**Background**

A rental firm hires out lifting gear to glazing contractors. It needs a battery vacuum lifter that hangs from a site crane, grips a curtain-wall pane, and lets two workers tilt and turn the pane by hand. Crews change weekly. The units are dropped on concrete, hosed down and loaded in a hurry.

**Goals**

- Carry 1,000 kg of flat glass. Full-load panes are at least 2.1 m square and are picked up within 50 mm of their centre.
- Turn the pane through a full circle, any number of times, and lock it at each quarter.
- Tilt it from upright to flat and lock it at both ends. With a centred pane, neither worker pushes with more than 300 N.
- Let the pane hang within 5 degrees of plumb when upright, and within 5 degrees of level when flat.
- Work an 8-hour shift on one charge.
- Allow worn gripping faces to be exchanged on site with common hand tools.

**Constraints**

- EN 13155, as it applies on building sites. No single failure of vacuum or power may drop the pane, and the crew must be warned even if the main supply is lost.
- The crane hook is 60 mm thick where the lifter hangs on it.
- Without its suspension, at most 2.1 m wide and 2.1 m high. At most 350 mm deep when upright, to work between façade and scaffold.
- Stripped by hand without tools, it passes a 1.0 m wide opening.
- At most 140 kg.
- Outdoor sites, with grit, dust and knocks.
- 150 units a year. This is a middle-priced product: repairs and downtime count as much as the purchase price.
- The maker is a lifting-gear firm that cuts, forms, machines, welds, coats and assembles metal. Its suppliers offer castings, forgings, plastic and rubber mouldings, springs, electronics, and standard drive and fluid parts.

---

## What the loads come to

The pane weighs 9.81 kN. With a lifter of up to 120 kg, the hook carries 11 kN. A pane 50 mm off centre adds 9.81 × 0.05 = 490 N m.

Panes rise past the point where the lifter hangs, so that point must sit in front of the glass. That governs the layout and costs some plumb.

## Ten pads on an X

A 300 mm pad seals on a 297 mm circle. At 70 kPa, where the pump restarts, it holds 4.85 kN. An upright pane slides before it pulls off. It hangs 10 degrees off plumb, so 9.7 kN acts along the glass and 1.7 kN away from the pads.

| Choice | Options | Result |
|---|---|---|
| Pads, friction 0.5 | eight | (38.8 − 1.7) × 0.5 = 18.5 kN, 1.9 times the load, where EN 13155 asks for twice |
| | **ten** | (48.5 − 1.7) × 0.5 = 23.4 kN, 2.4 times |
| Layout | one row | ten pads make 3.0 m: too wide |
| | **X with plug-in arms** | 1.85 m wide, strips by hand |
| Tilt | plain hinge | about 125 mm in front of the glass: 1.2 kN m, or 2.6 kN at the handrail |
| | **four-bar linkage** | about 120 N m |
| Vacuum supply | on the lifting arm | two air channels must cross an endless joint |
| | **on the turning frame** | nothing crosses |

Four pads sit on the frame's sockets, one on each short upper extension and two on each long lower one. The rims reach 924 mm sideways and 882 mm down from the hub, inside a 2.1 m pane even when it is 50 mm off.

Extensions are 50 × 50 × 2.5 mm tube in 60 × 60 × 4 mm sockets, with 152 mm of overlap and one ball lock pin each. If an outermost pad took a fifth of the pane and the next one a tenth, 1.96 kN × 545 mm + 0.98 kN × 225 mm = 1.29 kN m at the socket's mouth, or 190 MPa in S355.

Each pad hangs on two 94 N/mm springs with 10 mm of travel, so that a flat pane is shared. An average 981 N draws it out (981 − 188) / 188 = 4.2 mm.

## Tilting a tonne by hand

Two long links (266 mm) and two short ones (198 mm) join the lifting arm to a swivel bracket. Their lines meet almost in line with the pane's weight, so the pane's centre hardly rises or falls as it tilts. That centre lies 943 mm from the sling pin when upright and 951 mm when flat: 9.81 kN × 8 mm = 78 J over the quarter turn, 50 N m on average. The peak is estimated at 120 N m, and bush friction at up to 100 N m more. At the handrail, 0.46 m from the hub, that is 220 / 0.46 = 480 N, or 240 N for each worker. After a quarter turn a side rail is on top, 0.405 m from the hub: 270 N each. Neither figure counts the pane's thickness: at 60 mm its centre lies 30 mm behind the pads' faces, which adds at least 9.81 × 30 = 290 N m near upright, less what the frame's own weight balances.

A long link pulls about 16 kN. Beside its bush 22 × 12 mm of steel remains: 61 MPa. The load acts 7 mm out from the link pin's welded shoulder: 16 kN × 7 mm gives 74 MPa on 25 mm. PTFE-lined bushes need no grease, which suits a rental fleet.

A cam lever draws the tilt lock and holds it out, so that a flat pane is unlocked once and then raised from its edge. A centred pane loads the lock with about 1 kN. Near flat, the link turns 0.81 degrees per degree of tilt, so an off-centre pane gives ((490 + 120) / 0.81) / 0.125 m = 6.0 kN. The second lock hole is at 85 degrees, where the pane hangs level.

## Turning without end

A 45 mm spindle carries two tapered roller bearings back to back in a hub 64 mm long. They take weight, pull and tipping moment in little depth. Where the spindle enters its boss, 11 kN × 76 mm gives 93 MPa. A sprung plunger drops into one of eight holes on a 90 mm radius: 490 / 0.09 = 5.4 kN across 16 mm.

## The arm in front of the glass

The sling pin sits 165 mm from the glass. Nearer is hardly possible at this height: the head's cheeks already pass the turning extensions by 13 mm. With the pane upright, the load line runs 207 mm from the centre of the 80 × 60 × 4 mm arm just above its foot. That gives 2.3 kN m and about 130 MPa.

The handrail's three tubes are welded between the sockets, outside the inner pads' brackets, and clear the lifting arm by 120 mm. On top of the sockets they would leave 78 mm, where ISO 13854 asks for 100 mm for a hand.

## Two vacuums that cannot fail together

EN 13155 asks for two separate circuits on building sites. Each has five pads spread over all four arms, a manifold, gauge, transducer, filter, latching valve, reserve tank, check valve and its own pump head. The tanks are the hollow frame, parted by two baffles: 3,010 mm² × 800 mm = 2.4 litres each, with no added vessel.

The controller restarts the pump at 70 kPa. At 60 kPa the five pads left by a lost circuit would hold 9.5 kN against 9.7.

Latching valves stay put without current. Release takes two buttons at once. A 9 V cell keeps the alarm alive after a blown fuse.

## How the pieces are made at 150 a year

| Pieces | Material | Process and what it asks |
|---|---|---|
| Cheeks, links, bracket base, index plate | S355 plate | laser; pivots reamed and lock holes drilled after welding |
| Frame, sockets, arm, extensions | S355 tube | sawn and drilled; ring welds airtight |
| Handrail | S235 tube | three pieces, bent in one plane, one radius, then sawn to fit between the sockets |
| Spindle, sling pin, plungers, pad posts | 42CrMo4 | turned; the spindle's seats ground |
| Link pins | stainless 304 | turned, welded in |
| Lock guides, spindle cap | C45 | turned |
| Pad plates | A356 | gravity die cast; 1,500 a year pay for a die |
| Pad seals | NBR | moulded round the plate |
| Pad brackets | S355 sheet | laser and folded |
| Boxes | DC01, 1.5 mm | laser and folded, no tooling |
| Manifolds | 6061 bar | sawn, drilled, tapped |

Bought: sling, bearings, seals, link bushes, pad springs, lock pins, pump, valves, gauges, batteries, switches and fittings.

## Hoses and wires

Hoses are 8 × 5 mm polyurethane, mostly with push-in ends; four are coiled to take up slack. Wires run in sheaths round the frame's corners, gripped by glands.

## Assembly and service

1. Weld the frame, leak-test both tanks, coat.
2. Fit bearings, spindle, swivel bracket and rotation lock.
3. Hang the trays; fit vacuum parts, board and batteries; close the covers.
4. Fit links, lifting arm and sling.
5. Bolt on the inner pads, pin the extensions, add the outer pads, lay the hoses and proof-load.

A worn pad comes off with its bracket on two M8 bolts.

## Check against the brief

No change that this table or the list below it asks for is in the model yet, and its release waits for all of them.

| Target | Verdict |
|---|---|
| 1,000 kg, twice held | **missed** in the extensions' strength; the grip, 2.4 times at friction 0.5 with both circuits, is to be tested. EN 13155 also wants twice the load borne without lasting deformation: 2 × 190 = 380 MPa in the extensions is over S355's 355, so their wall must be thicker than 2.5 mm |
| One circuit lost | to be tested; at 70 kPa and friction 0.5 the other holds (24.2 − 1.7) × 0.5 = 11.3 kN against 9.7; EN 13155's demand on one circuit has to be checked; if that is twice the load too, 19.4 kN, more or larger pads are needed |
| Panes of 2.1 m, 50 mm off centre | met; the pads' rims stay 76 mm inside the edge |
| Full turn, locked at quarters | met, every 45 degrees |
| Tilt and locks | met; 0 to 90 degrees, locked at 0 and 85 |
| 300 N a worker | **missed** with thick panes; 270 N at a side rail with a thin one, but an estimated 400 N or more with one 60 mm thick; the links must be laid out for the thickest pane, then tested |
| Within 5 degrees of plumb | **missed**: 10 degrees, atan(165 / 928); the arm must reach over the turning extensions, with the sling pin 1,180 mm up and 60 mm from the glass: atan((60 + 30) / (1,180 − 50)) = 4.6 degrees for a pane 60 mm thick, gripped 50 mm below its centre; thicker panes and the arm's bending are still to be reckoned. The links and the second lock hole must change with it and clear the turning boxes; as they are, a worker would push with about 390 N, even with a thin pane, and a flat pane hang up to 8 degrees off level |
| Within 5 degrees of level | met in the lock hole: under 1 degree with a centred pane, about 4 with one 50 mm off centre |
| Power fault, warning | to be tested; the valves hold without current and the alarm has its own cell |
| 8-hour shift | to be tested; 24 Ah allows 3 A on average, and the pump draws 4 A only while running |
| Pads exchanged with hand tools | met; two M8 bolts a pad, with a 6 mm key and a 13 mm spanner, and a push-in hose |
| 60 mm hook | met by the sling's eye, 250 mm long: it opens 2 × asin(30 / 250) = 14 degrees, where EN 1492-1 allows 20 |
| 2.1 × 2.1 m | **missed** when a long arm points straight down, 2.18 m high; 1.85 × 1.84 m with both long arms slanting down; with the higher pin 2.43 and 2.09 m, and 2.14 m after a quarter turn. Does the buyer allow 2.14 m at a quarter turn and 2.43 m on the way? |
| 350 mm deep | **missed** as it hangs, where the 10-degree lean makes it nearly 400 mm; 300 mm square to the glass; about 340 mm at 5 degrees with both long arms down, but 365 mm after a quarter turn and (1,215 − 924) × sin 5° = 25 mm more with a long arm straight up, which the buyer would have to allow |
| 1.0 m opening | met, 0.87 m with the extensions off |
| 140 kg | estimated at 105 to 120 kg; to be weighed |
| Grit, dust, knocks, hosing down | **missed** for hosing, as the boxes have no gaskets; the rest to be tested |
| Middle price | not costed; purchase, repairs and downtime have to be reckoned before release |

Trade-offs, each with its cure:

- The boxes have no gaskets, so the lifter must not work in rain or be hosed down with its boxes exposed. They must get gaskets at the covers and all other openings, and membrane vents for the pump and the charging batteries, since a hood would catch water once the frame is turned.
- The tilt has no damper, and a flat pane 50 mm off centre adds about 1 kN at the handrail. It needs one that slows 490 + 120 = 610 N m, yet keeps each worker's whole push within 300 N at the pace of the work, which has to be tested.
- The tilt lever passes the turning boxes by an estimated 2.5 mm at the tightest. It must be moved until a finger's 25 mm (ISO 13854) remain; whether the changed links and the arm's foot leave room for that is open.

design.py (build123d, millimetres) builds the pieces and their assembly, and ends with product, the parts list, where each made piece names the folder of its shop programs. Its other words: bodies: what moves as one, the first standing still; joins: how the copies of a body hold; joints: a tree, each at 0 in the pose drawn; stops: copies that meet at the end of a range; loops: pins that close a linkage; followers: pushed along until they touch; springs: their two ends; cables: drawn only; order: each copy with the way it comes from, and how far; show: about six seconds of the product at work; stands: false if it is held, hung or bolted down; mounted: what a wall, door or bench holds; carries: the load of its use; yearly: how many are made in a year; spec: the ratings, loads, sizes and flows of such a product; drives: what moves each axis; tools: tool points with their payload. Part 1 of 3:

FILE: design.py
"""Crane-hung vacuum glass lifter: X frame, ten pads, 1000 kg, tilted and turned by hand."""
import math

from build123d import *


# Places are given as (x, height over the hub, depth); depth runs from the glass toward the operator.
RATED_KG, VACUUM_BAR = 1000, 0.72
BREAK = 0.5  # chamfer on turned edges
EDGE_BREAK, BREAK_RUN = 0.3, 50  # on cut edges of pieces that are too large to tumble, and the shortest run of sheet that takes it
LEAD = 1  # lead-in on bores and shaft ends
PORT_D, PORT_PITCH, PORT_DRILL = 13.157, 1.337, 11.8  # ISO 228 G1/4
PORT_THREAD = 8  # length of a fitting's thread
HOSE_D, HOSE_BORE, COIL_R = 8, 5, 25
FITTING_L, CHECK_AXIS, ELBOW_OUT, FILTER_OUT, SOLENOID_OUT, SOLENOID_TOP = 20, 27, 17, 26, (25, 35), 93  # to the mouths and terminals of bought parts
CLEAR = {4: 4.5, 5: 5.5, 8: 9, 10: 11}  # clearance holes by screw size
CLINCH_HOLE = {4: 5.4, 5: 6.4}
M8_RELIEF_D, M8_RELIEF, M10_RELIEF_D, M10_RELIEF = 6.2, 2, 7.8, 2.5
TAP_DRILL = {5: 4.2, 10: 8.5, PORT_D: PORT_DRILL}

# Frame: a mitred ring of tube, which two baffles part into two vacuum tanks
RING, RING_W, RING_DEEP, RING_WALL, RING_R = 450, 50, 80, 4, 8
ARM_PLANE = 103  # depth of the middle of ring, sockets and extensions
TANK_PORTS_X, TANK_PORT_DEPTH = (-22, 116), 90  # inside the pump box and the control box; a drain is on the back
TANK_PORT_D, TANK_PORT_H, TANK_PORT_SPIGOT = 22, 12, 16
BAFFLE_AT, BAFFLE_T, BAFFLE_PLAY = 166, 4, 0.4  # just inside the mitre
INDEX_T, INDEX_DEPTH, INDEX_CORNER = 10, 70, 3
INDEX_SIDE = RING - 2 * RING_W - 0.1
INDEX_R, INDEX_COUNT, INDEX_HOLE = 90, 8, 16.5

# Sockets and extensions; stations are measured along an arm from the point nearest the hub
ARM_ANGLES = (45, 135, 225, 315)
SOCKET, SOCKET_WALL, SOCKET_R, SOCKET_END = 60, 4, 8, 520  # the bore clears the weld seam, the coat and both tubes' EN 10219 tolerances
ARM_OFFSET = SOCKET / 2  # one edge of each socket runs through the ring's corner
SOCKET_ROOT = RING / math.sqrt(2) - ARM_OFFSET
EXT, EXT_WALL, EXT_R = 50, 2.5, 5
SHORT_END, LONG_END = 795, 1120
END_PLATE, END_PLATE_T = 46, 3
EXT_PIN_AT, EXT_PIN_D, EXT_PIN_HOLE, EXT_OVERRUN = 462, 12, 12.5, 0.25  # pushed on to its stop, an extension still takes the pin
EXT_PIN_GRIP = 70  # the pin's balls come out behind the thickest coated socket
INNER_PAD, SHORT_PADS, LONG_PADS = 375, (722,), (745, 1065)

# Handrail: one tube over the pump box and one on each side, between the sockets and outside the inner pads' brackets, 120 mm behind the lifting arm
RAIL_D, RAIL_WALL, RAIL_BEND, RAIL_GAP, VENT_D = 25, 2, 75, 0.1, 3
RAIL_AT, RAIL_TOP, RAIL_SIDE = 455, 460, 405  # station on the sockets, height over the hub, and reach to each side; the inner bolts still come out
RAIL_SUM = RAIL_AT * math.sqrt(2)  # x and height add up to this where a tube runs square to an upper socket
TOP_HALF = [((RAIL_AT - RAIL_GAP) / math.sqrt(2), (RAIL_AT + RAIL_GAP) / math.sqrt(2)), (RAIL_SUM - RAIL_TOP, RAIL_TOP)]
SIDE_HALF = [((RAIL_AT + SOCKET + RAIL_GAP) / math.sqrt(2), (RAIL_AT - SOCKET - RAIL_GAP) / math.sqrt(2)), (RAIL_SIDE, RAIL_SUM - RAIL_SIDE)]

# Pads
PAD_D, SEAL_BACK_D, SEAL_TOP, SEAL_LAND_D, SEAL_LAND = 300, 242, 21, 208, 5
SEAL_CHANNELS, SEAL_CHANNEL_W = 6, 4  # lead the vacuum across the bearing land
SEAL_RIBS, SEAL_RIB_W, SEAL_RIB_FROM = 12, 6, 25  # carry the glass inside the land
HUB_HEIGHT = (LONG_PADS[-1] - ARM_OFFSET) / math.sqrt(2) + PAD_D / 2  # over the lowest pads' rims
PLATE_D, PLATE_FACE, PLATE_RIM = 268, 9, 15
PLATE_STEP_D, PLATE_STEP, PLATE_CONE_D, PLATE_BOSS_D, PLATE_BOSS = 204, 19, 136, 88, 31
PAD_PORT_R = 85
# Each pad hangs on two springs, which share a flat pane among the ten: 1.7 kN at most on a pad that holds 4.8 kN
FLOAT = 10  # sprung travel toward the glass
POST_PITCH, POST_D, POST_STOP_D, POST_THREAD, POST_THREAD_L, POST_AF, POST_HEAD = 54, 13, 14.8, 10, 15, 30, 3.5
POST_TAP_DEPTH, POST_DRILL_DEPTH, POST_PLAY = 15.5, 18, 0.4  # the play takes up both pitches' tolerance
WASHER_BORE, WASHER_D, WASHER_T = 10.5, 20, 2  # ISO 7089 M10
BRACKET_L, BRACKET_T, BRACKET_BEND, BRACKET_EDGE, BRACKET_CORNER = 106, 4, 6, 11, 8
BRACKET_WINDOW, BRACKET_WINDOW_Z = (50, 30), 35  # in both legs, to see the springs
BRACKET_DEPTH, BRACKET_PLAY = PLATE_BOSS + WASHER_T, 1  # the play takes the coat and the fold's tolerance; the bolts draw the legs in
BRACKET_BOLT, OUTER_BOLTS, INNER_BOLTS = 8, (-28, 28), (-40, -15)
OUTER_BOLT_DEPTH = 95  # keeps the narrow bracket's legs short enough for the brake
SLEEVE_D, SLEEVE_HOLE, SLEEVE_PROUD = 15.9, 16, 3  # the bolts clamp on sleeves that are welded through the tubes
INNER_SLEEVE_L, OUTER_SLEEVE_L = SOCKET + 2 * SLEEVE_PROUD, EXT + 2 * SLEEVE_PROUD
EXT_START = INNER_PAD + INNER_BOLTS[-1] + SLEEVE_D / 2 + EXT_OVERRUN  # the outer of a socket's two sleeves is the stop
PAD_BUSH_SEAT, PAD_BUSH_FLANGE = 16, 2
PAD_SPRING_D, PAD_SPRING_BORE, PAD_SPRING_L = 30, 15, 29  # JIS B 5012 light die spring, 30 long when free
PAD_SPRING_SEAT = BRACKET_DEPTH + BRACKET_T + PAD_BUSH_FLANGE
VALVE_OUT, VALVE_AXIS, VALVE_TOP, VALVE_PLUG, VALVE_STEM = 28, 17, 26, 10, 7

# Swivel: two tapered roller bearings back to back
BEARING_BORE, BEARING_D, BEARING_W, CUP_W = 45, 75, 20, 15.5  # ISO 355 32009 X
LIP_BORE, LIP_D, LIP_W = 60, 80, 8  # DIN 3760 shaft seal
HUB_D, HUB_SPIGOT, HUB_DEPTH, HUB_L, HUB_RIB, HUB_RIB_BORE = 100, 96, 21, 64, 6, 67
HUB_MIDDLE = HUB_DEPTH + HUB_L / 2
CONE_BACK, CONE_FRONT = HUB_MIDDLE - HUB_RIB / 2 - BEARING_W, HUB_MIDDLE + HUB_RIB / 2 + BEARING_W
SPACER_D, SPACER_BORE, CUP_SEAT = 52, BEARING_BORE + 0.2, BEARING_D - 0.03  # N7
SHIM_D, SHIM_T = SPACER_D, 0.3  # inside the cages; picked from 0.1 to 0.7 for 0.02 to 0.08 of end play; the cones are drawn at their mean width
BASE_DEPTH, BASE_LOW, BASE_HIGH = 88, -70, 114
BOSS_SEAT, BOSS_D, BOSS_TOP = 66, 75, 107
SPINDLE_TOP, SPINDLE_SEAT, SPINDLE_SEAT_L = BOSS_TOP - 0.5, BEARING_BORE + 0.01, CONE_FRONT - CONE_BACK - 1  # k5
KEY_W, KEY_H, KEY_L, KEY_SUNK, KEY_RISE, KEY_DEPTH = 14, 9, 25, 5.5, 3.8, 92  # DIN 6885 A
SPINDLE_CAP_D, SPINDLE_CAP_T, SPINDLE_SCREW, SPINDLE_PITCH, SPINDLE_TAP, SPINDLE_DRILL = 56, 12, 10, 22, 23, 28  # the screws are tightened to 40 N m
WEDGE_BORE, WEDGE_D, WEDGE_T = 10.7, 16.6, 2.5  # DIN 25201 wedge-lock washers

# Tilt linkage, as (depth, height): the links' lines meet near the glass
# At rated load a long link pulls 16 kN and a short one pushes 11 kN. Between upright and level a pane that is centred on the hub
# is out of balance by 120 N m at most (260 N at the handrail), and the bushes' friction takes 30 to 100 N m.
LONG_TOP, LONG_FOOT, SHORT_TOP, SHORT_FOOT = (245, 268), (110, 39), (275, 157), (145, 7)
TILT, LEVEL = 90, 85  # the hook is in front of the glass: a rated pane hangs 10 degrees off plumb at tilt 0, and level at LEVEL
PLATE_T = 12  # cheeks, links and swivel base
CHEEK_IN, LINK_GAP, LINK_W, LINK_PLAY = 64, 7, 50, 0.5
CHEEK_OUT = CHEEK_IN + PLATE_T
BUSH_D, BUSH_L, BUSH_FLANGE_D, BUSH_FLANGE = 28, 11.5, 35, 1.5  # ISO 3547 flanged bush
PIN_D, PIN_SHOULDER_D, PIN_SHOULDER = 25, 36, LINK_GAP - BUSH_FLANGE - LINK_PLAY
PIN_GRIP = LINK_GAP + PLATE_T + LINK_PLAY
COLLAR_D, COLLAR_T, COLLAR_PIN = 36, 10, 5  # ISO 8752 spring pin
SLIDE, RUN, PRESS = 0.04, 0.08, 0.05  # taken off a sliding or running shaft, added to a pressed one
CHEEK_BACK, CHEEK_FRONT, CHEEK_HIGH, CHEEK_CORNER = 84, 185, 135, 10
QUADRANT_R, QUADRANT_OVERRUN = 146, 10  # the tilt lock rides on it; degrees past the upright hole
STOP_AT, STOP_D, STOP_SPIGOT, STOP_OVERRUN = 70, 20, 14, 1  # the links swing a degree past the upright lock hole

# Locks: one sprung plunger for rotation, one for tilt
LOCK_D, LOCK_THREAD, LOCK_PITCH, LOCK_AF, LOCK_RELIEF_D, LOCK_RELIEF = 16, 24, 1.5, 30, 21.5, 3
LOCK_NOSE, LOCK_ROOM, LOCK_H, LOCK_STROKE = 18, 24, 28, 12
LOCK_STEP_D, LOCK_STEM, LOCK_STEM_HOLE, KNOB_THREAD, KNOB_H = 12, 10, 10.2, 8, 12
LOCK_SPRING = dict(wire=1.2, outer=15, active_coils=5, free_length=33, fitted_length=LOCK_ROOM)
TILT_LOCK_R, TILT_LOCK_TRAVEL = 125, LOCK_STROKE + 1
GUIDE_D, GUIDE_SEAT, GUIDE_LUGS = 34, 24, 6
LEVER_L, LEVER_T, LEVER_GRIP, LEVER_HEAD, LEVER_NECK, LEVER_PLAY = 110, 20, 6, 4, 12, 0.4
LEVER_KNEE, LEVER_CRANK, LEVER_FILLET = 20, 8, 2.5  # open, the short head and the cranked grip clear the turning boxes
LEVER_CLOCK = 15  # the guide is pressed in turned so far, so that the grip swings clear of the boxes with the frame flat
CAM_BASE, CAM_R, CAM_PIN, CAM_PIN_HOLE, CAM_PIN_END = 10, 8, 4, 4.1, 6
CAM_PIN_SEAT = CAM_PIN - 0.02  # the ISO 2338 m6 pin is pressed into the plunger
FORK_STEPS = (8, 2 * CAM_BASE - 4), (0, 2 * CAM_BASE)  # middle of the slot's round end, and its depth
CAM_AXIS, CAM_NOSE = LOCK_H + CAM_BASE, CAM_BASE + LOCK_STROKE

# Lifting arm
ARM_W, ARM_DEEP, ARM_WALL, ARM_R, ARM_FRONT, ARM_TOP = 80, 60, 4, 8, 296, 960
SKIN_T = 4  # front plates and cap
FOOT_LOW, FOOT_HIGH, FOOT_T, FOOT_DEEP = 200, 315, 8, 72
TOE_R = 21  # round the short link's pin; on the flat stop the boxes turn past it
HEAD_H, SLING_PIN, HEAD_LOBE = 90, (165, 928), 24
SLING_PLAY, SLING_HEAD_D, SLING_HEAD = 0.2, 34, 4
SLING_GRIP, SLING_THREAD, SLING_THREAD_L, SLING_RELIEF_D, SLING_RELIEF = ARM_W + 2 * PLATE_T, 12, 23, 9.4, 3
SLING_WASHER = (13, 35, 5)  # DIN 6340 M12, thick and tempered: it bridges the cheek's hole
SLING_JOURNAL = SLING_GRIP - 0.5  # the nut clamps the cheeks
SLING_W, SLING_T, SLING_L, SLING_EYE, SLING_HOOK = 72, 4, 1000, 250, 60  # EN 1492-1

# Boxes, as (width along the ring, reach from it, bevel)
BIG_BOX, SIDE_BOX = (300, 180, 25), (210, 120, 0)
BOX_BACK, BOX_H, SHEET, SHEET_BEND = 55, 115, 1.5, 1.5
BOX_FLANGE, BOX_LIP, BOX_SCREW, BOX_SCREW_IN, BOX_SCREW_END = 17, 18, 4, 10.5, 18
BOX_STUD, BOX_STUD_L, BOX_STUD_Z, BIG_STUDS, SIDE_STUDS = 6, 12, 55, 75, 90
BOX_SCREW_HOLE, BOX_STUD_HOLE, BOX_SEAM = 5, 7, 0.2  # wide holes take up the tolerance of folds and studs
GLAND_THREAD, GLAND_HOLE, GLAND_BORE, GLAND_L, BIG_GLAND, SIDE_GLAND = 16, 16.3, 10, 25, (37, 97), (24, 97)  # IEC 62444 M16 x 1.5
VENT_SLOTS, VENT_PITCH, VENT_W, VENT_L, VENT_AT = 6, 12, 4, 50, (125, 50)
BATTERY, BATTERY_Y, BATTERY_POLES = (151, 98, 94), 60, (62, 24)
STRAP_L, STRAP_W, STRAP_EAR, STRAP_SCREW, STRAP_PITCH = 174, 24, 16, 5, 162
BATTERY_PLAY, BUFFER_D, BUFFER_BORE = 4, 13, 6  # batteries are sold 2 mm over or under their size
FUSE_HOLDER, FUSE_Y, FUSE_TAB, FUSE_TAB_T, FUSE_STUD = (36, 14, 13), -BATTERY_POLES[1], 14, 2, 4  # on the strap
RATING_PLATE, DATA_PLATE, TAG_T, TAG_Y = (94, 64), (66, 68), 1, 57
# The pump box and the control box each hold one vacuum circuit, laid out alike in their trays' coordinates
PUMP_AT, PUMP_FEET, MOUNT_H = (-90, 92), (66, 50), 12
FILTER_X, SOLENOID_X, AIR_Y, AIR_H, SENSOR_Y, GAUGE_PORT_Y = 52, 116, 117, 45, 85, 45
FILTER_SCREWS, SOLENOID_SCREWS = ((-12, 9), (12, 9)), ((-10, -19), (10, 19))
GAUGE_AT, GAUGE_D, GAUGE_HOLE, GAUGE_DEEP = (60, 62), 40, 40.3, 42  # both dials face right
FEED_AT, GROMMET_HOLE = (70, 27), 12  # the hose from the pump to the lower tank passes the trays' backs
MANIFOLD, MANIFOLD_Y, MANIFOLD_BORE_Z = (40, 110, 30), 25, 12
MANIFOLD_PORTS, MANIFOLD_SCREW_Y, MANIFOLD_SCREW_X, MANIFOLD_SCREW = (24, 48, 72), 36, 13, 5
MANIFOLD_FRONTS, MANIFOLD_HOLE, MANIFOLD_BORE_L = [y - MANIFOLD_Y for y in (GAUGE_PORT_Y, SENSOR_Y, AIR_Y)], 26, 94
PORT_TAP, PORT_DRILLED, MANIFOLD_TAP, MANIFOLD_DRILLED = 10.5, 15, 10, 13
# Control box, in its tray's coordinates (X to the left, Y downward)
DISPLAY_AT, DISPLAY_HOLE, DISPLAY_BEZEL = (36, 52), (92, 45), (104, 52)  # IEC 61554 96 x 48 cut-out
ROCKER_AT, ROCKER_BODY, ROCKER_HOLE = (-78, 50), (19, 12.7), (19.4, 13.1)  # the cut-out leaves room for the coat
BUTTON_Y, BUTTON_PITCH, BUTTON_D, LAMP_X, LAMP_D = 121, 80, 22, 46, 16  # IEC 60947-5-1 22.3 holes
JACK_AT, JACK_D = (120, 60), 8
SOUND_AT, SOUND_HOLES, SOUND_PITCH, SOUND_D = (40, 158), 4, 10, 4  # for the buzzer, in the sheltered back
BOARD, BOARD_T, BOARD_AT, BOARD_HOLES, BOARD_HOLE, STANDOFF_H, STANDOFF_D = (104, 124), 1.6, (-77, 108), (94, 114), 3.2, 8, 4.2
POWER_ROW, LOOM_ROW, SIGNAL_ROW = -53, -27, 55  # y of the rows of plugs
VH, VH_WIDE, NV, XH, MINI_FIT, MICRO_FIT = 3.96, 7.92, 5, 2.5, 5.5, 3  # between the pins of JST and Molex plugs; only plugs with the same pin-out are alike
BOARD_PLUGS = {"left battery": (34, POWER_ROW, VH, 2), "right battery": (21, POWER_ROW, VH, 2), "charger": (8, POWER_ROW, NV, 2),
               "switch": (-14, POWER_ROW, MINI_FIT, 2), "pump": (-30, POWER_ROW, VH_WIDE, 2),
               "upper valve": (41, LOOM_ROW, XH, 4), "upper sensor": (27, LOOM_ROW, XH, 3),
               "lower valve": (34, SIGNAL_ROW, XH, 4), "release": (16, SIGNAL_ROW, MICRO_FIT, 4), "suction": (1, SIGNAL_ROW, XH, 2),
               "lamp": (-9, SIGNAL_ROW, MICRO_FIT, 2), "lower sensor": (-21, SIGNAL_ROW, XH, 3), "display": (-35, SIGNAL_ROW, MICRO_FIT, 3)}  # x, y, pitch, pins

LOW = (Align.CENTER, Align.CENTER, Align.MIN)
HIGH = (Align.CENTER, Align.CENTER, Align.MAX)


def polar(centre, radius, angle):
    return centre[0] + radius * math.cos(math.radians(angle)), centre[1] + radius * math.sin(math.radians(angle))


def bearing_of(start, end):
    return math.degrees(math.atan2(end[1] - start[1], end[0] - start[0]))


def long_link_angle(tilt):
    """The long links' angle from the glass normal when the frame is tilted so far."""
    reach = polar((0, 0), math.dist(SHORT_TOP, LONG_TOP), bearing_of(SHORT_TOP, LONG_TOP) - tilt)
    span = (SHORT_FOOT[0] - LONG_FOOT[0] + reach[0], SHORT_FOOT[1] - LONG_FOOT[1] + reach[1])
    gap = math.hypot(*span)
    return bearing_of((0, 0), span) - math.degrees(math.acos((LONG_L**2 + gap**2 - SHORT_L**2) / (2 * LONG_L * gap)))


LONG_L, SHORT_L = math.dist(LONG_FOOT, LONG_TOP), math.dist(SHORT_FOOT, SHORT_TOP)
UPRIGHT, FLAT = bearing_of(LONG_FOOT, LONG_TOP), long_link_angle(TILT)
TILT_SWING = UPRIGHT - FLAT
TILT_HOLES = [polar(LONG_FOOT, TILT_LOCK_R, angle) for angle in (UPRIGHT, long_link_angle(LEVEL))]
STOPS = [polar(polar(LONG_FOOT, STOP_AT, angle), (LINK_W + STOP_D) / 2, angle + side) for angle, side in ((UPRIGHT + STOP_OVERRUN, 90), (FLAT, -90))]


# ---------------------------------------------------------------- sketches and solids that several pieces share

def half_section(*points):
    """Half the section of a round piece, as (diameter, height)."""
    with BuildSketch(Plane.XZ) as section:
        Polygon(*[(d / 2, z) for d, z in points], align=None)
    return section.sketch


def tube_section(plane, width, height, wall, radius):
    with BuildSketch(plane) as section:
        RectangleRounded(width, height, radius)
        RectangleRounded(width - 2 * wall, height - 2 * wall, radius - wall, mode=Mode.SUBTRACT)
    return section.sketch


def hexagon(across_flats, z=0):
    with BuildSketch(Plane.XY.offset(z)) as section:
        RegularPolygon(across_flats / 2, 6, major_radius=False)
    return section.sketch


def folded_section(plane, corners, thickness, radius):
    """A bent strip: corners follow its outside, turning left."""
    with BuildSketch(plane) as section:
        with BuildLine():
            FilletPolyline(*corners, radius=radius + thickness)
            offset(amount=thickness, side=Side.LEFT)
        make_face()
    return section.sketch


def tangent(first, first_r, second, second_r):
    """The two points where a line touches two circles, on the right going from first to second."""
    angle = bearing_of(first, second) - math.degrees(math.acos((first_r - second_r) / math.dist(first, second)))
    return polar(first, first_r, angle), polar(second, second_r, angle)


def ring(bore, diameter, height):
    with BuildPart() as part:
        Cylinder(diameter / 2, height, align=LOW)
        Hole(bore / 2)
    return part.part


def blind_tap(size, tap_depth, drill_depth):
    """A blind tapped hole that goes down from z = 0."""
    drill = TAP_DRILL[size]
    with BuildPart() as hole:
        revolve(half_section((0, 0), (size, 0), (size, -tap_depth), (drill, -tap_depth), (drill, -drill_depth), (0, -drill_depth - 0.3 * drill)), Axis.Z)
    return hole.part


# ---------------------------------------------------------------- frame

def make_frame_tube():
    with BuildPart() as tube:
        extrude(tube_section(Plane.YZ, RING_W, RING_DEEP, RING_WALL, RING_R), RING / 2 + RING_W, both=True)
        for end in (-1, 1):
            split(bisect_by=Plane((end * (RING - RING_W) / 2, 0, 0), z_dir=(-end, 1, 0)))
    return tube.part


def make_port_tube():
    blank = make_frame_tube()
    with BuildPart() as tube:
        add(blank)
        with BuildSketch(Plane.XZ):
            with Locations([(x, TANK_PORT_DEPTH - ARM_PLANE) for x in TANK_PORTS_X]):
                Circle(TANK_PORT_SPIGOT / 2)
        extrude(amount=-RING_W, mode=Mode.SUBTRACT)
        Cylinder(TANK_PORT_SPIGOT / 2, RING_DEEP, align=HIGH, mode=Mode.SUBTRACT)
    return tube.part


def make_tank_baffle():
    inset = 2 * RING_WALL + BAFFLE_PLAY
    with BuildPart() as baffle:
        with BuildSketch():
            RectangleRounded(RING_DEEP - inset, RING_W - inset, RING_R - inset / 2)
        extrude(amount=BAFFLE_T)
    return baffle.part


def make_tank_port():
    spigot = TANK_PORT_SPIGOT - 0.2
    with BuildPart() as port:
        revolve(half_section((PORT_D, -RING_WALL), (spigot, -RING_WALL), (spigot, 0), (TANK_PORT_D, 0), (TANK_PORT_D, TANK_PORT_H - BREAK),
                             (TANK_PORT_D - 2 * BREAK, TANK_PORT_H), (PORT_D, TANK_PORT_H)), Axis.Z)
    return port.part


def make_index_plate():
    with BuildPart() as plate:
        with BuildSketch() as outline:
            Rectangle(INDEX_SIDE, INDEX_SIDE)
            chamfer(outline.vertices(), INDEX_CORNER)  # drains
            Circle(HUB_SPIGOT / 2 + 0.15, mode=Mode.SUBTRACT)
            with PolarLocations(INDEX_R, INDEX_COUNT):
                Circle(INDEX_HOLE / 2, mode=Mode.SUBTRACT)
        extrude(amount=INDEX_T)
        chamfer(plate.edges().filter_by(GeomType.CIRCLE).filter_by(lambda edge: edge.radius < INDEX_HOLE), EDGE_BREAK)
    return plate.part


def make_hub():
    shoulder, rib = INDEX_DEPTH - HUB_MIDDLE, HUB_RIB / 2
    end, seal, seat = HUB_L / 2, HUB_L / 2 - LIP_W, CUP_SEAT
    bore = [(LIP_D + 2 * LEAD, end), (LIP_D, end - LEAD), (LIP_D, seal), (seat + 2 * BREAK, seal), (seat, seal - BREAK), (seat, rib), (HUB_RIB_BORE, rib)]
    with BuildPart() as hub:
        revolve(half_section((HUB_D - 2 * LEAD, -end), (HUB_D, LEAD - end), (HUB_D, shoulder), (HUB_SPIGOT, shoulder), (HUB_SPIGOT, end - LEAD), (HUB_SPIGOT - 2 * LEAD, end),
                             *bore, *[(d, -z) for d, z in reversed(bore)]), Axis.Z)
    return hub.part


def cross_holes(stations, start, depth=ARM_PLANE):
    with BuildSketch(Plane.XZ) as holes:
        with Locations([(station - start, depth - ARM_PLANE) for station in stations]):
            Circle(SLEEVE_HOLE / 2)
    return holes.sketch


def make_socket():
    with BuildPart() as socket:
        extrude(tube_section(Plane.YZ.offset(-SOCKET), SOCKET, SOCKET, SOCKET_WALL, SOCKET_R), SOCKET_END - SOCKET_ROOT + SOCKET)
        split(bisect_by=Plane((0, 0, 0), z_dir=(1, -1, 0)))
        extrude(cross_holes([INNER_PAD + bolt for bolt in INNER_BOLTS], SOCKET_ROOT), SOCKET, both=True, mode=Mode.SUBTRACT)
        with Locations((EXT_PIN_AT - SOCKET_ROOT, 0)):
            Hole(EXT_PIN_HOLE / 2)
    return socket.part


def extension(end, pads):
    with BuildPart() as tube:
        extrude(tube_section(Plane.YZ, EXT, EXT, EXT_WALL, EXT_R), end - END_PLATE_T - EXT_START)
        chamfer([edge for face in tube.faces().filter_by(Plane.YZ) for edge in face.outer_wire().edges()], EDGE_BREAK)
        extrude(cross_holes([pad + bolt for pad in pads for bolt in OUTER_BOLTS], EXT_START, OUTER_BOLT_DEPTH), EXT, both=True, mode=Mode.SUBTRACT)
        with Locations((EXT_PIN_AT - EXT_START, 0)):
            Hole(EXT_PIN_HOLE / 2)
    return tube.part


def make_short_extension():
    return extension(SHORT_END, SHORT_PADS)


def make_long_extension():
    return extension(LONG_END, LONG_PADS)


def sleeve(length):
    """It stands proud of the tube by the height of its weld."""
    with BuildPart() as part:
        Cylinder(SLEEVE_D / 2, length, align=LOW)
        chamfer(part.edges().filter_by(GeomType.CIRCLE), BREAK)
        Hole(CLEAR[BRACKET_BOLT] / 2)
    return part.part


def make_inner_sleeve():
    return sleeve(INNER_SLEEVE_L)


def make_outer_sleeve():
    return sleeve(OUTER_SLEEVE_L)


def make_end_plate():
    with BuildPart() as plate:
        with BuildSketch():
            RectangleRounded(END_PLATE, END_PLATE, EXT_R - (EXT - END_PLATE) / 2)
        extrude(amount=END_PLATE_T)
    return plate.part


def handrail(corners, vent):
    """The sockets close its ends; the vent faces the glass."""
    with BuildPart() as rail:
        with BuildLine() as path:
            FilletPolyline(*corners, radius=RAIL_BEND)
        with BuildSketch(Plane(corners[0], z_dir=Vector(corners[1]) - Vector(corners[0]))):
            Circle(RAIL_D / 2)
            Circle(RAIL_D / 2 - RAIL_WALL, mode=Mode.SUBTRACT)
        sweep(path=path.line)
        with Locations(vent):
            Cylinder(VENT_D / 2, RAIL_D, align=HIGH, mode=Mode.SUBTRACT)
    return rail.part


def make_top_rail():
    return handrail(TOP_HALF + [(-x, y) for x, y in reversed(TOP_HALF)], (0, RAIL_TOP))


def make_side_rail():
    return handrail(SIDE_HALF + [(x, -y) for x, y in reversed(SIDE_HALF)], (RAIL_SIDE, 0))


# ---------------------------------------------------------------- pads

PLATE_OUTLINE = [(0, PLATE_FACE), (PLATE_D, PLATE_FACE), (PLATE_D, PLATE_RIM), (PLATE_STEP_D + 2 * (PLATE_STEP - PLATE_RIM), PLATE_RIM),
                 (PLATE_STEP_D, PLATE_STEP), (PLATE_CONE_D, PLATE_STEP), (PLATE_BOSS_D, PLATE_BOSS), (0, PLATE_BOSS)]


def make_pad_plate():
    post_hole = blind_tap(POST_THREAD, POST_TAP_DEPTH, POST_DRILL_DEPTH)
    with BuildPart() as plate:
        revolve(half_section(*PLATE_OUTLINE), Axis.Z)
        with Locations((0, PAD_PORT_R, PLATE_STEP)):
            Hole(PORT_D / 2)
        with Locations((-POST_PITCH / 2, 0, PLATE_BOSS), (POST_PITCH / 2, 0, PLATE_BOSS)):
            add(post_hole, mode=Mode.SUBTRACT)
    return plate.part


def make_pad_seal():
    """Vulcanised round the plate's rim: a soft lip that seals, and a land and ribs that carry the pane by friction."""
    shoulder, lip = PLATE_D + 16, 3
    with BuildPart() as seal:
        with BuildSketch(Plane.XZ) as section:
            Polygon(*[(d / 2, z) for d, z in [(SEAL_BACK_D, PLATE_RIM), (PLATE_D, PLATE_RIM), (PLATE_D, PLATE_FACE), (SEAL_LAND_D - 4, PLATE_FACE), (SEAL_LAND_D, SEAL_LAND),
                                              (PLATE_D - 12, SEAL_LAND), (PLATE_D - 8, SEAL_LAND + 2), (PLATE_D + 4, SEAL_LAND + 2), (PAD_D - lip, 0), (PAD_D, 0), (PAD_D - lip, lip),
                                              (shoulder, PLATE_FACE), (shoulder - 4, SEAL_TOP), (SEAL_BACK_D, SEAL_TOP)]], align=None)
            fillet(section.vertices().group_by(Axis.Y)[-1], 3)
        revolve(axis=Axis.Z)
        with BuildSketch(Plane.XY.offset(SEAL_LAND)):
            with PolarLocations((SEAL_LAND_D + PLATE_D - 12) / 4, SEAL_CHANNELS):
                Rectangle((PLATE_D - SEAL_LAND_D) / 2 + 2, SEAL_CHANNEL_W)
        extrude(amount=1.5, mode=Mode.SUBTRACT)
        with BuildSketch(Plane.XY.offset(PLATE_FACE)):
            with PolarLocations(SEAL_RIB_FROM, SEAL_RIBS, 180 / SEAL_RIBS):
                Rectangle(SEAL_LAND_D / 2 + SEAL_RIB_W - SEAL_RIB_FROM, SEAL_RIB_W, align=(Align.MIN, Align.CENTER))
        extrude(amount=SEAL_LAND - PLATE_FACE, taper=8)
    return seal.part


def pad_bracket(span, bolts, depth):
    half, height = (span + BRACKET_PLAY) / 2 + BRACKET_T, depth + BRACKET_EDGE - BRACKET_DEPTH
    with BuildPart() as bracket:
        extrude(folded_section(Plane.YZ, [(-half, height), (-half, 0), (half, 0), (half, height)], BRACKET_T, BRACKET_BEND), BRACKET_L / 2, both=True)
        fillet(bracket.edges().filter_by(Axis.Y).group_by(Axis.Z)[-1], BRACKET_CORNER)
        with Locations((-POST_PITCH / 2, 0), (POST_PITCH / 2, 0)):
            Hole(PAD_BUSH_SEAT / 2)
        with BuildSketch(Plane.XZ):
            with Locations([(bolt, depth - BRACKET_DEPTH) for bolt in bolts]):
                Circle(CLEAR[BRACKET_BOLT] / 2)
            with Locations((0, BRACKET_WINDOW_Z)):
                RectangleRounded(*BRACKET_WINDOW, BRACKET_CORNER)
        extrude(amount=span, both=True, mode=Mode.SUBTRACT)
    return bracket.part


def make_inner_bracket():
    return pad_bracket(INNER_SLEEVE_L, INNER_BOLTS, ARM_PLANE)


def make_outer_bracket():
    return pad_bracket(OUTER_SLEEVE_L, OUTER_BOLTS, OUTER_BOLT_DEPTH)


def make_pad_bush():
    """The spring stands on its flange."""
    seat, top, low = PAD_BUSH_SEAT + PRESS, BRACKET_T + PAD_BUSH_FLANGE, 0.3
    with BuildPart() as bush:
        revolve(half_section((POST_D + 2 * BREAK, low), (seat - 2 * BREAK, low), (seat, low + BREAK), (seat, BRACKET_T), (PAD_SPRING_D, BRACKET_T), (PAD_SPRING_D, top),
                             (POST_D + 0.6, top), (POST_D, top - 0.3), (POST_D, low + BREAK)), Axis.Z)
    return bush.part


def make_pad_post():
    """Its head hangs on the spring; the step below ends the float. The bush takes the pane's weight close to the thread."""
    shank, seat = POST_D - POST_PLAY, PAD_SPRING_SEAT - BRACKET_DEPTH
    with BuildPart() as post:
        revolve(half_section((0, -POST_THREAD_L), (POST_THREAD - 2 * LEAD, -POST_THREAD_L), (POST_THREAD, LEAD - POST_THREAD_L), (POST_THREAD, -M10_RELIEF), (M10_RELIEF_D, -M10_RELIEF),
                             (M10_RELIEF_D, 0), (shank - 0.6, 0), (shank, 0.3), (shank, seat + FLOAT), (POST_STOP_D, seat + FLOAT), (POST_STOP_D, seat + PAD_SPRING_L),
                             (0, seat + PAD_SPRING_L)), Axis.Z)
        extrude(hexagon(POST_AF, seat + PAD_SPRING_L), POST_HEAD)
    return post.part


# ---------------------------------------------------------------- swivel

def make_spindle():
    seat, nose, step, top = SPINDLE_SEAT, BEARING_BORE - SLIDE, SPINDLE_SEAT_L, SPINDLE_TOP - CONE_BACK
    back = HUB_DEPTH - CONE_BACK
    screw_hole = blind_tap(SPINDLE_SCREW, SPINDLE_TAP, SPINDLE_DRILL)
    with BuildPart() as spindle:
        revolve(half_section((0, back), (LIP_BORE - 2 * BREAK, back), (LIP_BORE, back + BREAK), (LIP_BORE, -BREAK), (LIP_BORE - 2 * BREAK, 0), (seat, 0), (seat, step), (nose, step),
                             (nose, top - LEAD), (nose - 2 * LEAD, top), (0, top)), Axis.Z)
        with BuildSketch(Plane.XZ.offset(KEY_SUNK - BEARING_BORE / 2)):
            with Locations((0, KEY_DEPTH - CONE_BACK)):
                SlotOverall(KEY_L, KEY_W, rotation=90)
        extrude(amount=-KEY_H, mode=Mode.SUBTRACT)
        with Locations((-SPINDLE_PITCH / 2, 0, top), (SPINDLE_PITCH / 2, 0, top)):
            add(screw_hole, mode=Mode.SUBTRACT)
    return spindle.part


def make_bearing_spacer():
    return ring(SPACER_BORE, SPACER_D, HUB_RIB)


def make_swivel_boss():
    low, seat, top = CONE_FRONT - BASE_DEPTH, -2, BOSS_TOP - BASE_DEPTH
    with BuildPart() as boss:
        revolve(half_section((BEARING_BORE + 2 * BREAK, low), (LIP_BORE - 2 * LEAD, low), (LIP_BORE, low + LEAD), (LIP_BORE, seat), (BOSS_SEAT, seat), (BOSS_SEAT, PLATE_T),
                             (BOSS_D, PLATE_T), (BOSS_D, top - LEAD), (BOSS_D - 2 * LEAD, top), (BEARING_BORE, top), (BEARING_BORE, low + BREAK)), Axis.Z)
        Box(KEY_W, BEARING_BORE / 2 + KEY_RISE, 4 * top, align=(Align.CENTER, Align.MIN, Align.CENTER), mode=Mode.SUBTRACT)
    return boss.part


def make_spindle_cap():
    with BuildPart() as cap:
        Cylinder(SPINDLE_CAP_D / 2, SPINDLE_CAP_T, align=LOW)
        chamfer(cap.edges().filter_by(GeomType.CIRCLE), LEAD)
        with Locations((-SPINDLE_PITCH / 2, 0), (SPINDLE_PITCH / 2, 0)):
            Hole(CLEAR[SPINDLE_SCREW] / 2)
    return cap.part


def make_swivel_base():
    with BuildPart() as base:
        with BuildSketch():
            with Locations((0, BASE_LOW)):
                Rectangle(2 * CHEEK_IN, BASE_HIGH - BASE_LOW, align=(Align.CENTER, Align.MIN))
            Circle(BOSS_SEAT / 2 + 0.15, mode=Mode.SUBTRACT)
            with Locations((0, INDEX_R)):
                Circle(LOCK_THREAD / 2, mode=Mode.SUBTRACT)
        extrude(amount=PLATE_T)
    return base.part


def swivel_cheek(lock_holes=()):
    shoulder = STOPS[0][0] + STOP_D
    with BuildPart() as cheek:
        with BuildSketch() as outline:
            Polygon((CHEEK_BACK, BASE_LOW), (SHORT_FOOT[0] + CHEEK_CORNER, BASE_LOW), (CHEEK_FRONT, SHORT_FOOT[1]), (shoulder, CHEEK_HIGH), (CHEEK_BACK, CHEEK_HIGH), align=None)
            if lock_holes:
                toe = polar(LONG_FOOT, QUADRANT_R, math.degrees(math.asin((BASE_LOW - LONG_FOOT[1]) / QUADRANT_R)))
                crown = polar(LONG_FOOT, QUADRANT_R, UPRIGHT + QUADRANT_OVERRUN)
                with BuildLine():
                    Polyline(crown, (shoulder, CHEEK_HIGH), (shoulder, BASE_LOW), toe)
                    ThreePointArc(toe, polar(LONG_FOOT, QUADRANT_R, 0), crown)
                make_face()
            fillet(outline.vertices().filter_by_position(Axis.X, BASE_DEPTH, ARM_FRONT), CHEEK_CORNER)
            with Locations(LONG_FOOT, SHORT_FOOT):
                Circle(PIN_D / 2, mode=Mode.SUBTRACT)
            with Locations(STOPS):
                Circle(STOP_SPIGOT / 2, mode=Mode.SUBTRACT)
        extrude(amount=PLATE_T)
        if lock_holes:
            with Locations(lock_holes):
                Hole(INDEX_HOLE / 2)
    return cheek.part


def make_swivel_cheek():
    return swivel_cheek()


def make_lock_cheek():
    return swivel_cheek(TILT_HOLES)


def make_tilt_stop():
    spigot, top = STOP_SPIGOT - 0.1, LINK_GAP + PLATE_T
    with BuildPart() as stop:
        revolve(half_section((0, 2 - PLATE_T), (spigot - 2 * LEAD, 2 - PLATE_T), (spigot, 2 + LEAD - PLATE_T), (spigot, 0), (STOP_D, 0), (STOP_D, top - LEAD), (STOP_D - 2 * LEAD, top), (0, top)), Axis.Z)
    return stop.part


# ---------------------------------------------------------------- tilt linkage and locks

def link(length, lock_at=None):
    with BuildPart() as bar:
        with BuildSketch():
            with Locations((length / 2, 0)):
                SlotCenterToCenter(length, LINK_W)
        extrude(amount=PLATE_T)
        with Locations((0, 0), (length, 0)):
            Hole(BUSH_D / 2)
        if lock_at:
            with Locations((lock_at, 0)):
                Hole(GUIDE_SEAT / 2)
    return bar.part


def make_long_link():
    return link(LONG_L)


def make_lock_link():
    return link(LONG_L, TILT_LOCK_R)


def make_short_link():
    return link(SHORT_L)


def make_link_pin():
    """The spigot locates it in the cheek; the shoulder is welded all round and takes the bush's thrust. The cross hole is for the collar's spring pin."""
    spigot, journal, tip = PIN_D - SLIDE, PIN_D - RUN, PIN_GRIP + COLLAR_T + LEAD
    with BuildPart() as pin:
        revolve(half_section((0, -PLATE_T), (spigot - 2 * LEAD, -PLATE_T), (spigot, LEAD - PLATE_T), (spigot, 0), (PIN_SHOULDER_D, 0), (PIN_SHOULDER_D, PIN_SHOULDER),
                             (journal, PIN_SHOULDER), (journal, tip - LEAD), (journal - 2 * LEAD, tip), (0, tip)), Axis.Z)
        with Locations(Plane.YZ * Pos(0, PIN_GRIP + COLLAR_T / 2)):
            Hole(COLLAR_PIN / 2)
    return pin.part


def make_sling_pin():
    journal, neck, tip = PIN_D - SLING_PLAY, SLING_JOURNAL + SLING_RELIEF, SLING_JOURNAL + SLING_THREAD_L
    with BuildPart() as pin:
        revolve(half_section((0, -SLING_HEAD), (SLING_HEAD_D - 2 * LEAD, -SLING_HEAD), (SLING_HEAD_D, LEAD - SLING_HEAD), (SLING_HEAD_D, 0), (journal, 0), (journal, SLING_JOURNAL - LEAD),
                             (journal - 2 * LEAD, SLING_JOURNAL), (SLING_RELIEF_D, SLING_JOURNAL), (SLING_RELIEF_D, neck), (SLING_THREAD, neck), (SLING_THREAD, tip - LEAD),
                             (SLING_THREAD - 2 * LEAD, tip), (0, tip)), Axis.Z)
    return pin.part


def make_pin_collar():
    with BuildPart() as collar:
        Cylinder(COLLAR_D / 2, COLLAR_T, align=LOW)
        Hole(PIN_D / 2)
        chamfer(collar.edges().filter_by(GeomType.CIRCLE), BREAK)
        with Locations(Plane.YZ * Pos(0, COLLAR_T / 2)):
            Hole(COLLAR_PIN / 2)
    return collar.part


def plunger_bore(top):
    return half_section((0, -LOCK_NOSE), (LOCK_D + 2 * BREAK, -LOCK_NOSE), (LOCK_D, BREAK - LOCK_NOSE), (LOCK_D, LOCK_ROOM), (LOCK_STEM_HOLE, LOCK_ROOM), (LOCK_STEM_HOLE, top), (0, top))


def plunger_foot(travel):
    """From the tip to the stem; the step below the stem ends the travel."""
    nose, tip, step = LOCK_D - RUN, -LOCK_NOSE - LOCK_STROKE, LOCK_ROOM - travel
    return (0, tip), (nose - 3, tip), (nose, tip + 1.5), (nose, 0), (LOCK_STEP_D, 0), (LOCK_STEP_D, step), (LOCK_STEM, step)


def make_lock_guide():
    with BuildPart() as guide:
        revolve(half_section((0, -LOCK_NOSE), (LOCK_THREAD - 2 * LEAD, -LOCK_NOSE), (LOCK_THREAD, LEAD - LOCK_NOSE), (LOCK_THREAD, -LOCK_RELIEF), (LOCK_RELIEF_D, -LOCK_RELIEF),
                             (LOCK_RELIEF_D, 0), (0, 0)), Axis.Z)
        extrude(hexagon(LOCK_AF), LOCK_H)
        revolve(plunger_bore(LOCK_H), Axis.Z, mode=Mode.SUBTRACT)
    return guide.part


def make_lock_plunger():
    """The handle is screwed down on the stem's shoulder."""
    top = LOCK_H + KNOB_H
    with BuildPart() as plunger:
        revolve(half_section(*plunger_foot(LOCK_STROKE), (LOCK_STEM, LOCK_H), (M8_RELIEF_D, LOCK_H), (M8_RELIEF_D, LOCK_H + M8_RELIEF), (KNOB_THREAD, LOCK_H + M8_RELIEF),
                             (KNOB_THREAD, top - LEAD), (KNOB_THREAD - 2 * LEAD, top), (0, top)), Axis.Z)
    return plunger.part


def make_lock_spring():
    return ring(LOCK_SPRING["outer"] - 2 * LOCK_SPRING["wire"], LOCK_SPRING["outer"], LOCK_ROOM)


def tilt_guide_blank():
    seat, pilot, top = GUIDE_SEAT + PRESS, GUIDE_SEAT - 0.2, LOCK_H + GUIDE_LUGS
    with BuildPart() as guide:
        revolve(half_section((0, -LOCK_NOSE), (pilot - 2 * LEAD, -LOCK_NOSE), (pilot, LEAD - LOCK_NOSE), (pilot, -PLATE_T - LEAD), (seat, -PLATE_T), (seat, 0), (GUIDE_D, 0),
                             (GUIDE_D, top - LEAD), (GUIDE_D - 2 * LEAD, top), (0, top)), Axis.Z)
        revolve(plunger_bore(top), Axis.Z, mode=Mode.SUBTRACT)
    return guide.part


def make_tilt_guide():
    """The cam runs on the floor of its slot, whose lugs keep the lever pointing at the operator."""
    blank = tilt_guide_blank()
    with BuildPart() as guide:
        add(blank)
        with Locations((0, 0, LOCK_H)):
            Box(2 * GUIDE_D, LEVER_T + LEVER_PLAY, GUIDE_LUGS, align=LOW, mode=Mode.SUBTRACT)
    return guide.part


def tilt_plunger_blank():
    top = CAM_AXIS + CAM_PIN_END
    with BuildPart() as plunger:
        revolve(half_section(*plunger_foot(TILT_LOCK_TRAVEL), (LOCK_STEM, top - LEAD), (LOCK_STEM - 2 * LEAD, top), (0, top)), Axis.Z)
    return plunger.part


def make_tilt_plunger():
    blank = tilt_plunger_blank()
    with BuildPart() as plunger:
        add(blank)
        with Locations(Plane.XZ * Pos(0, CAM_AXIS)):
            Hole(CAM_PIN_SEAT / 2)
    return plunger.part


def make_tilt_lever():
    """Its forked nose is the cam. Shut, the step in the fork meets the plunger; open, the square corner meets the guide."""
    grip, knee = LEVER_GRIP - CAM_BASE, (LEVER_KNEE, -CAM_BASE)
    tip, crest = polar(knee, LEVER_L - LEVER_KNEE, -LEVER_CRANK), (LEVER_KNEE + LEVER_GRIP * math.tan(math.radians(LEVER_CRANK / 2)), grip)
    with BuildPart() as lever:
        with BuildSketch() as outline:
            Polygon((-CAM_NOSE, -CAM_BASE), knee, tip, polar(tip, LEVER_GRIP, 90 - LEVER_CRANK), crest, (LEVER_NECK, grip), (LEVER_HEAD, CAM_BASE), (-CAM_NOSE, CAM_BASE), align=None)
            fillet(outline.vertices().filter_by(lambda corner: corner.X > 0), LEVER_FILLET)
            fillet(outline.vertices().group_by(Axis.X)[0].sort_by(Axis.Y)[0], CAM_R)
        extrude(amount=LEVER_T)
        Hole(CAM_PIN_HOLE / 2)
        for end, depth in FORK_STEPS:
            with BuildSketch(Plane.XZ.offset(-CAM_BASE)):
                SlotCenterPoint((-CAM_NOSE, LEVER_T / 2), (end, LEVER_T / 2), LOCK_STEM_HOLE)
            extrude(amount=depth, mode=Mode.SUBTRACT)
    return lever.part


# ---------------------------------------------------------------- lifting arm

ARM_L = ARM_TOP - SKIN_T - FOOT_LOW - FOOT_T


def make_lifting_arm():
    with BuildPart() as arm:
        extrude(tube_section(Plane.XY, ARM_W, ARM_DEEP, ARM_WALL, ARM_R), ARM_L)
    return arm.part


def make_foot_plate():
    with BuildPart() as plate:
        Box(2 * CHEEK_IN, FOOT_DEEP, FOOT_T, align=(Align.CENTER, Align.MIN, Align.MIN))
        with Locations((0, ARM_DEEP / 2)):
            Hole(FOOT_T / 2)  # vents and drains the arm
    return plate.part


def make_foot_collar():
    with BuildPart() as collar:
        with BuildSketch():
            Rectangle(2 * CHEEK_IN, FOOT_DEEP, align=(Align.CENTER, Align.MIN))
            RectangleRounded(ARM_W, 2 * ARM_DEEP, ARM_R, mode=Mode.SUBTRACT)
        extrude(amount=FOOT_T)
    return collar.part


def make_foot_front():
    with BuildPart() as plate:
        Box(2 * CHEEK_IN, FOOT_HIGH - FOOT_LOW, SKIN_T, align=(Align.CENTER, Align.MIN, Align.MIN))
    return plate.part


def make_foot_cheek():
    front, back = ARM_FRONT + SKIN_T, ARM_FRONT - FOOT_DEEP - FOOT_T
    instep, shin = tangent((back, FOOT_LOW), 0, SHORT_TOP, TOE_R), tangent(SHORT_TOP, TOE_R, (front, FOOT_LOW), 0)
    with BuildPart() as cheek:
        with BuildSketch():
            with BuildLine():
                Polyline(*shin, (front, FOOT_HIGH), (back, FOOT_HIGH), *instep)
                RadiusArc(instep[1], shin[0], -TOE_R)
            make_face()
            with Locations(LONG_TOP, SHORT_TOP):
                Circle(PIN_D / 2, mode=Mode.SUBTRACT)
        extrude(amount=PLATE_T)
    return cheek.part


def make_head_cheek():
    """Reaches back toward the glass, as far as the turning extensions allow."""
    chin, crown = (ARM_FRONT - ARM_DEEP, ARM_TOP - HEAD_H), (ARM_FRONT - ARM_DEEP, ARM_TOP)
    upper, lower = tangent(crown, 0, SLING_PIN, HEAD_LOBE), tangent(SLING_PIN, HEAD_LOBE, chin, 0)
    with BuildPart() as cheek:
        with BuildSketch():
            with BuildLine():
                Polyline(*lower, (ARM_FRONT, chin[1]), (ARM_FRONT, ARM_TOP), *upper)
                RadiusArc(upper[1], lower[0], -HEAD_LOBE)
            make_face()
            with Locations(SLING_PIN):
                Circle(PIN_D / 2, mode=Mode.SUBTRACT)
        extrude(amount=PLATE_T)
    return cheek.part


def make_head_front():
    with BuildPart() as plate:
        Box(ARM_W + 2 * PLATE_T, HEAD_H, SKIN_T, align=(Align.CENTER, Align.MAX, Align.MIN))
    return plate.part


def make_arm_cap():
    with BuildPart() as cap:
        Box(ARM_W, ARM_DEEP, SKIN_T, align=LOW)
    return cap.part


# ---------------------------------------------------------------- boxes: X along the ring, Y away from it, Z from the back

FOLD = SHEET + SHEET_BEND


def front_screws(box):
    width, reach, bevel = box
    return [(side * (width / 2 - BOX_SCREW_IN), y) for side in (-1, 1) for y in (BOX_SCREW_END, reach - bevel - BOX_SCREW_END)]


def lip_screws(box):
    return [(side * (box[0] / 2 - 2 * BOX_FLANGE), BOX_SCREW_IN) for side in (-1, 1)]


def round_holes(plane, centres, diameter):
    with BuildSketch(plane) as holes:
        with Locations(list(centres)):
            Circle(diameter / 2)
    return holes.sketch


def shifted(centre, offsets):
    return [(centre[0] + x, centre[1] + y) for x, y in offsets]


def corners_of(centre, pitch):
    return shifted(centre, [(i * pitch[0] / 2, j * pitch[1] / 2) for j in (-1, 1) for i in (-1, 1)])

def tray(box, studs):
    """Back, two side walls with screw flanges, the wall on the ring, and a low lip; the reliefs at its corners drain it."""
    # The two seams at the ring are welded shut; they are drawn as folded, with their gap
    width, reach, bevel = box
    half, near, far, top = width / 2, SHEET + BOX_SEAM, reach - SHEET, BOX_H - SHEET
    flange_end = far - bevel - FOLD
    wall = [(FOLD, 2 * FOLD), (FOLD, FOLD), (far, FOLD), (far, top - 2 * FOLD - bevel), (flange_end, top - FOLD), (near, top - FOLD), (near, 2 * FOLD)]
    with BuildPart() as pan:
        extrude(folded_section(Plane.YZ, [(0, 2 * FOLD), (0, 0), (far, 0), (far, BOX_LIP)], SHEET, SHEET_BEND), half - FOLD, both=True)
        with Locations((0, 0, 2 * FOLD)):
            Box(width, SHEET, top - BOX_SEAM - 2 * FOLD, align=(Align.CENTER, Align.MIN, Align.MIN))
        extrude(folded_section(Plane.XZ.offset(-FOLD), [(-half, 2 * FOLD), (-half, 0), (half, 0), (half, 2 * FOLD)], SHEET, SHEET_BEND), 2 * FOLD - far)
        with BuildSketch(Plane.YZ.offset(-half), Plane.YZ.offset(half - SHEET)):
            Polygon(*wall, align=None)
        extrude(amount=SHEET)
        extrude(folded_section(Plane.XZ.offset(-near), [(half, top - 2 * FOLD), (half, top), (half - BOX_FLANGE, top)], SHEET, SHEET_BEND), near - flange_end)
        extrude(folded_section(Plane.XZ.offset(-near), [(BOX_FLANGE - half, top), (-half, top), (-half, top - 2 * FOLD)], SHEET, SHEET_BEND), near - flange_end)
        extrude(round_holes(Plane.XY.offset(top), front_screws(box), CLINCH_HOLE[BOX_SCREW]), -SHEET, mode=Mode.SUBTRACT)
        extrude(round_holes(Plane.XZ.offset(-far), lip_screws(box), CLINCH_HOLE[BOX_SCREW]), SHEET, mode=Mode.SUBTRACT)
        extrude(round_holes(Plane.XZ, [(-studs, BOX_STUD_Z), (studs, BOX_STUD_Z)], BOX_STUD_HOLE), -SHEET, mode=Mode.SUBTRACT)
    return pan.part


def cover(box):
    width, reach, bevel = box
    knee = [(reach, BOX_H - bevel), (reach - bevel, BOX_H)] if bevel else [(reach, BOX_H)]
    with BuildPart() as lid:
        extrude(folded_section(Plane.YZ, [(reach, 0), *knee, (0, BOX_H)], SHEET, SHEET_BEND), width / 2, both=True)
        extrude(round_holes(Plane.XY.offset(BOX_H), front_screws(box), BOX_SCREW_HOLE), -SHEET, mode=Mode.SUBTRACT)
        extrude(round_holes(Plane.XZ.offset(-reach), lip_screws(box), BOX_SCREW_HOLE), SHEET, mode=Mode.SUBTRACT)
    return lid.part


def deburred(blank):
    """Breaks the long runs of a folded sheet's outline on both sides. Holes stay square, for clinch nuts and catches, and so do weld seams."""
    with BuildPart() as sheet:
        add(blank)
        narrow = sheet.faces().filter_by(lambda face: 2 * face.area / face.outer_wire().length < SHEET)
        cut = {edge for face in narrow.filter_by(GeomType.PLANE) for edge in face.edges()}
        runs = [edge for face in sheet.faces() - narrow for edge in face.outer_wire().edges() if edge in cut and edge.length > BREAK_RUN]
        chamfer([edge for edge in runs if abs(edge.center().Y - SHEET) > 2 * BOX_SEAM], EDGE_BREAK)
    return sheet.part


def big_tray(right):
    """Carries one vacuum circuit, with its manifold on the back; right is the way along X to the lifter's right."""
    blank = tray(BIG_BOX, BIG_STUDS)
    with BuildPart() as pan:
        add(blank)
        extrude(round_holes(Plane.XY, [(0, MANIFOLD_Y + y) for y in MANIFOLD_FRONTS], MANIFOLD_HOLE), SHEET, mode=Mode.SUBTRACT)
        extrude(round_holes(Plane.XY, MANIFOLD_SCREWS, CLEAR[MANIFOLD_SCREW]), SHEET, mode=Mode.SUBTRACT)
        extrude(round_holes(Plane.XY, AIR_NUTS, CLINCH_HOLE[BOX_SCREW]), SHEET, mode=Mode.SUBTRACT)
        extrude(round_holes(Plane.XY, [(right * FEED_AT[0], FEED_AT[1])], GROMMET_HOLE), SHEET, mode=Mode.SUBTRACT)
        extrude(round_holes(Plane.XZ, [(x, TANK_PORT_DEPTH - BOX_BACK) for x in TANK_PORTS_X], TANK_PORT_D + 10), -SHEET, mode=Mode.SUBTRACT)
        extrude(round_holes(Plane.YZ, [GAUGE_AT], GAUGE_HOLE), right * BIG_BOX[0], mode=Mode.SUBTRACT)
    return pan.part


MANIFOLD_SCREWS = [(side * MANIFOLD_SCREW_X, MANIFOLD_Y + MANIFOLD_SCREW_Y) for side in (-1, 1)]
PUMP_NUTS = corners_of(PUMP_AT, PUMP_FEET)
AIR_NUTS = shifted((FILTER_X, AIR_Y), FILTER_SCREWS) + shifted((SOLENOID_X, AIR_Y), SOLENOID_SCREWS)
STRAP_NUTS = [(side * STRAP_PITCH / 2, BATTERY_Y) for side in (-1, 1)]
STANDOFFS = corners_of(BOARD_AT, BOARD_HOLES)
BUTTONS = [(BUTTON_PITCH * k, BUTTON_Y) for k in (1, 0, -1)]  # release, suction, confirm


def vent_slots():
    with BuildSketch(Plane.YZ) as slots:
        with Locations(VENT_AT):
            with GridLocations(VENT_PITCH, 0, VENT_SLOTS, 1):
                SlotOverall(VENT_L, VENT_W, rotation=90)
    return slots.sketch


def pump_tray_blank():
    blank = big_tray(1)
    with BuildPart() as pan:
        add(blank)
        extrude(round_holes(Plane.XY, PUMP_NUTS, CLINCH_HOLE[BOX_SCREW]), SHEET, mode=Mode.SUBTRACT)
        extrude(round_holes(Plane.YZ, [BIG_GLAND], GLAND_HOLE), BIG_BOX[0], both=True, mode=Mode.SUBTRACT)
        extrude(vent_slots(), BIG_BOX[0], both=True, mode=Mode.SUBTRACT)
    return pan.part


def make_pump_tray():
    """The vent slots are broken on the outside."""
    blank = deburred(pump_tray_blank())
    with BuildPart() as pan:
        add(blank)
        sides = pan.faces().filter_by(Plane.YZ).group_by(Axis.X)
        slots = [wire for wall in sides[0] + sides[-1] for wire in wall.inner_wires() if wire.edges().filter_by(GeomType.LINE)]
        chamfer([edge for slot in slots for edge in slot.edges()], EDGE_BREAK)
    return pan.part


def control_tray_blank():
    blank = big_tray(-1)
    with BuildPart() as pan:
        add(blank)
        extrude(round_holes(Plane.XY, STANDOFFS, STANDOFF_D), SHEET, mode=Mode.SUBTRACT)
        extrude(round_holes(Plane.YZ, [BIG_GLAND], GLAND_HOLE), BIG_BOX[0], mode=Mode.SUBTRACT)
        extrude(round_holes(Plane.XY, shifted(SOUND_AT, [(k * SOUND_PITCH, 0) for k in range(SOUND_HOLES)]), SOUND_D), SHEET, mode=Mode.SUBTRACT)
        extrude(round_holes(Plane.YZ, [JACK_AT], JACK_D + 0.2), -BIG_BOX[0], mode=Mode.SUBTRACT)
    return pan.part


def make_control_tray():
    return deburred(control_tray_blank())


def make_battery_tray():
    blank = tray(SIDE_BOX, SIDE_STUDS)
    with BuildPart() as pan:
        add(blank)
        extrude(round_holes(Plane.XY, STRAP_NUTS, CLINCH_HOLE[STRAP_SCREW]), SHEET, mode=Mode.SUBTRACT)
        extrude(round_holes(Plane.YZ, [SIDE_GLAND], GLAND_HOLE), SIDE_BOX[0], both=True, mode=Mode.SUBTRACT)
    return pan.part


def pump_cover_blank():
    return cover(BIG_BOX)


def make_pump_cover():
    return deburred(pump_cover_blank())


def make_battery_cover():
    return cover(SIDE_BOX)
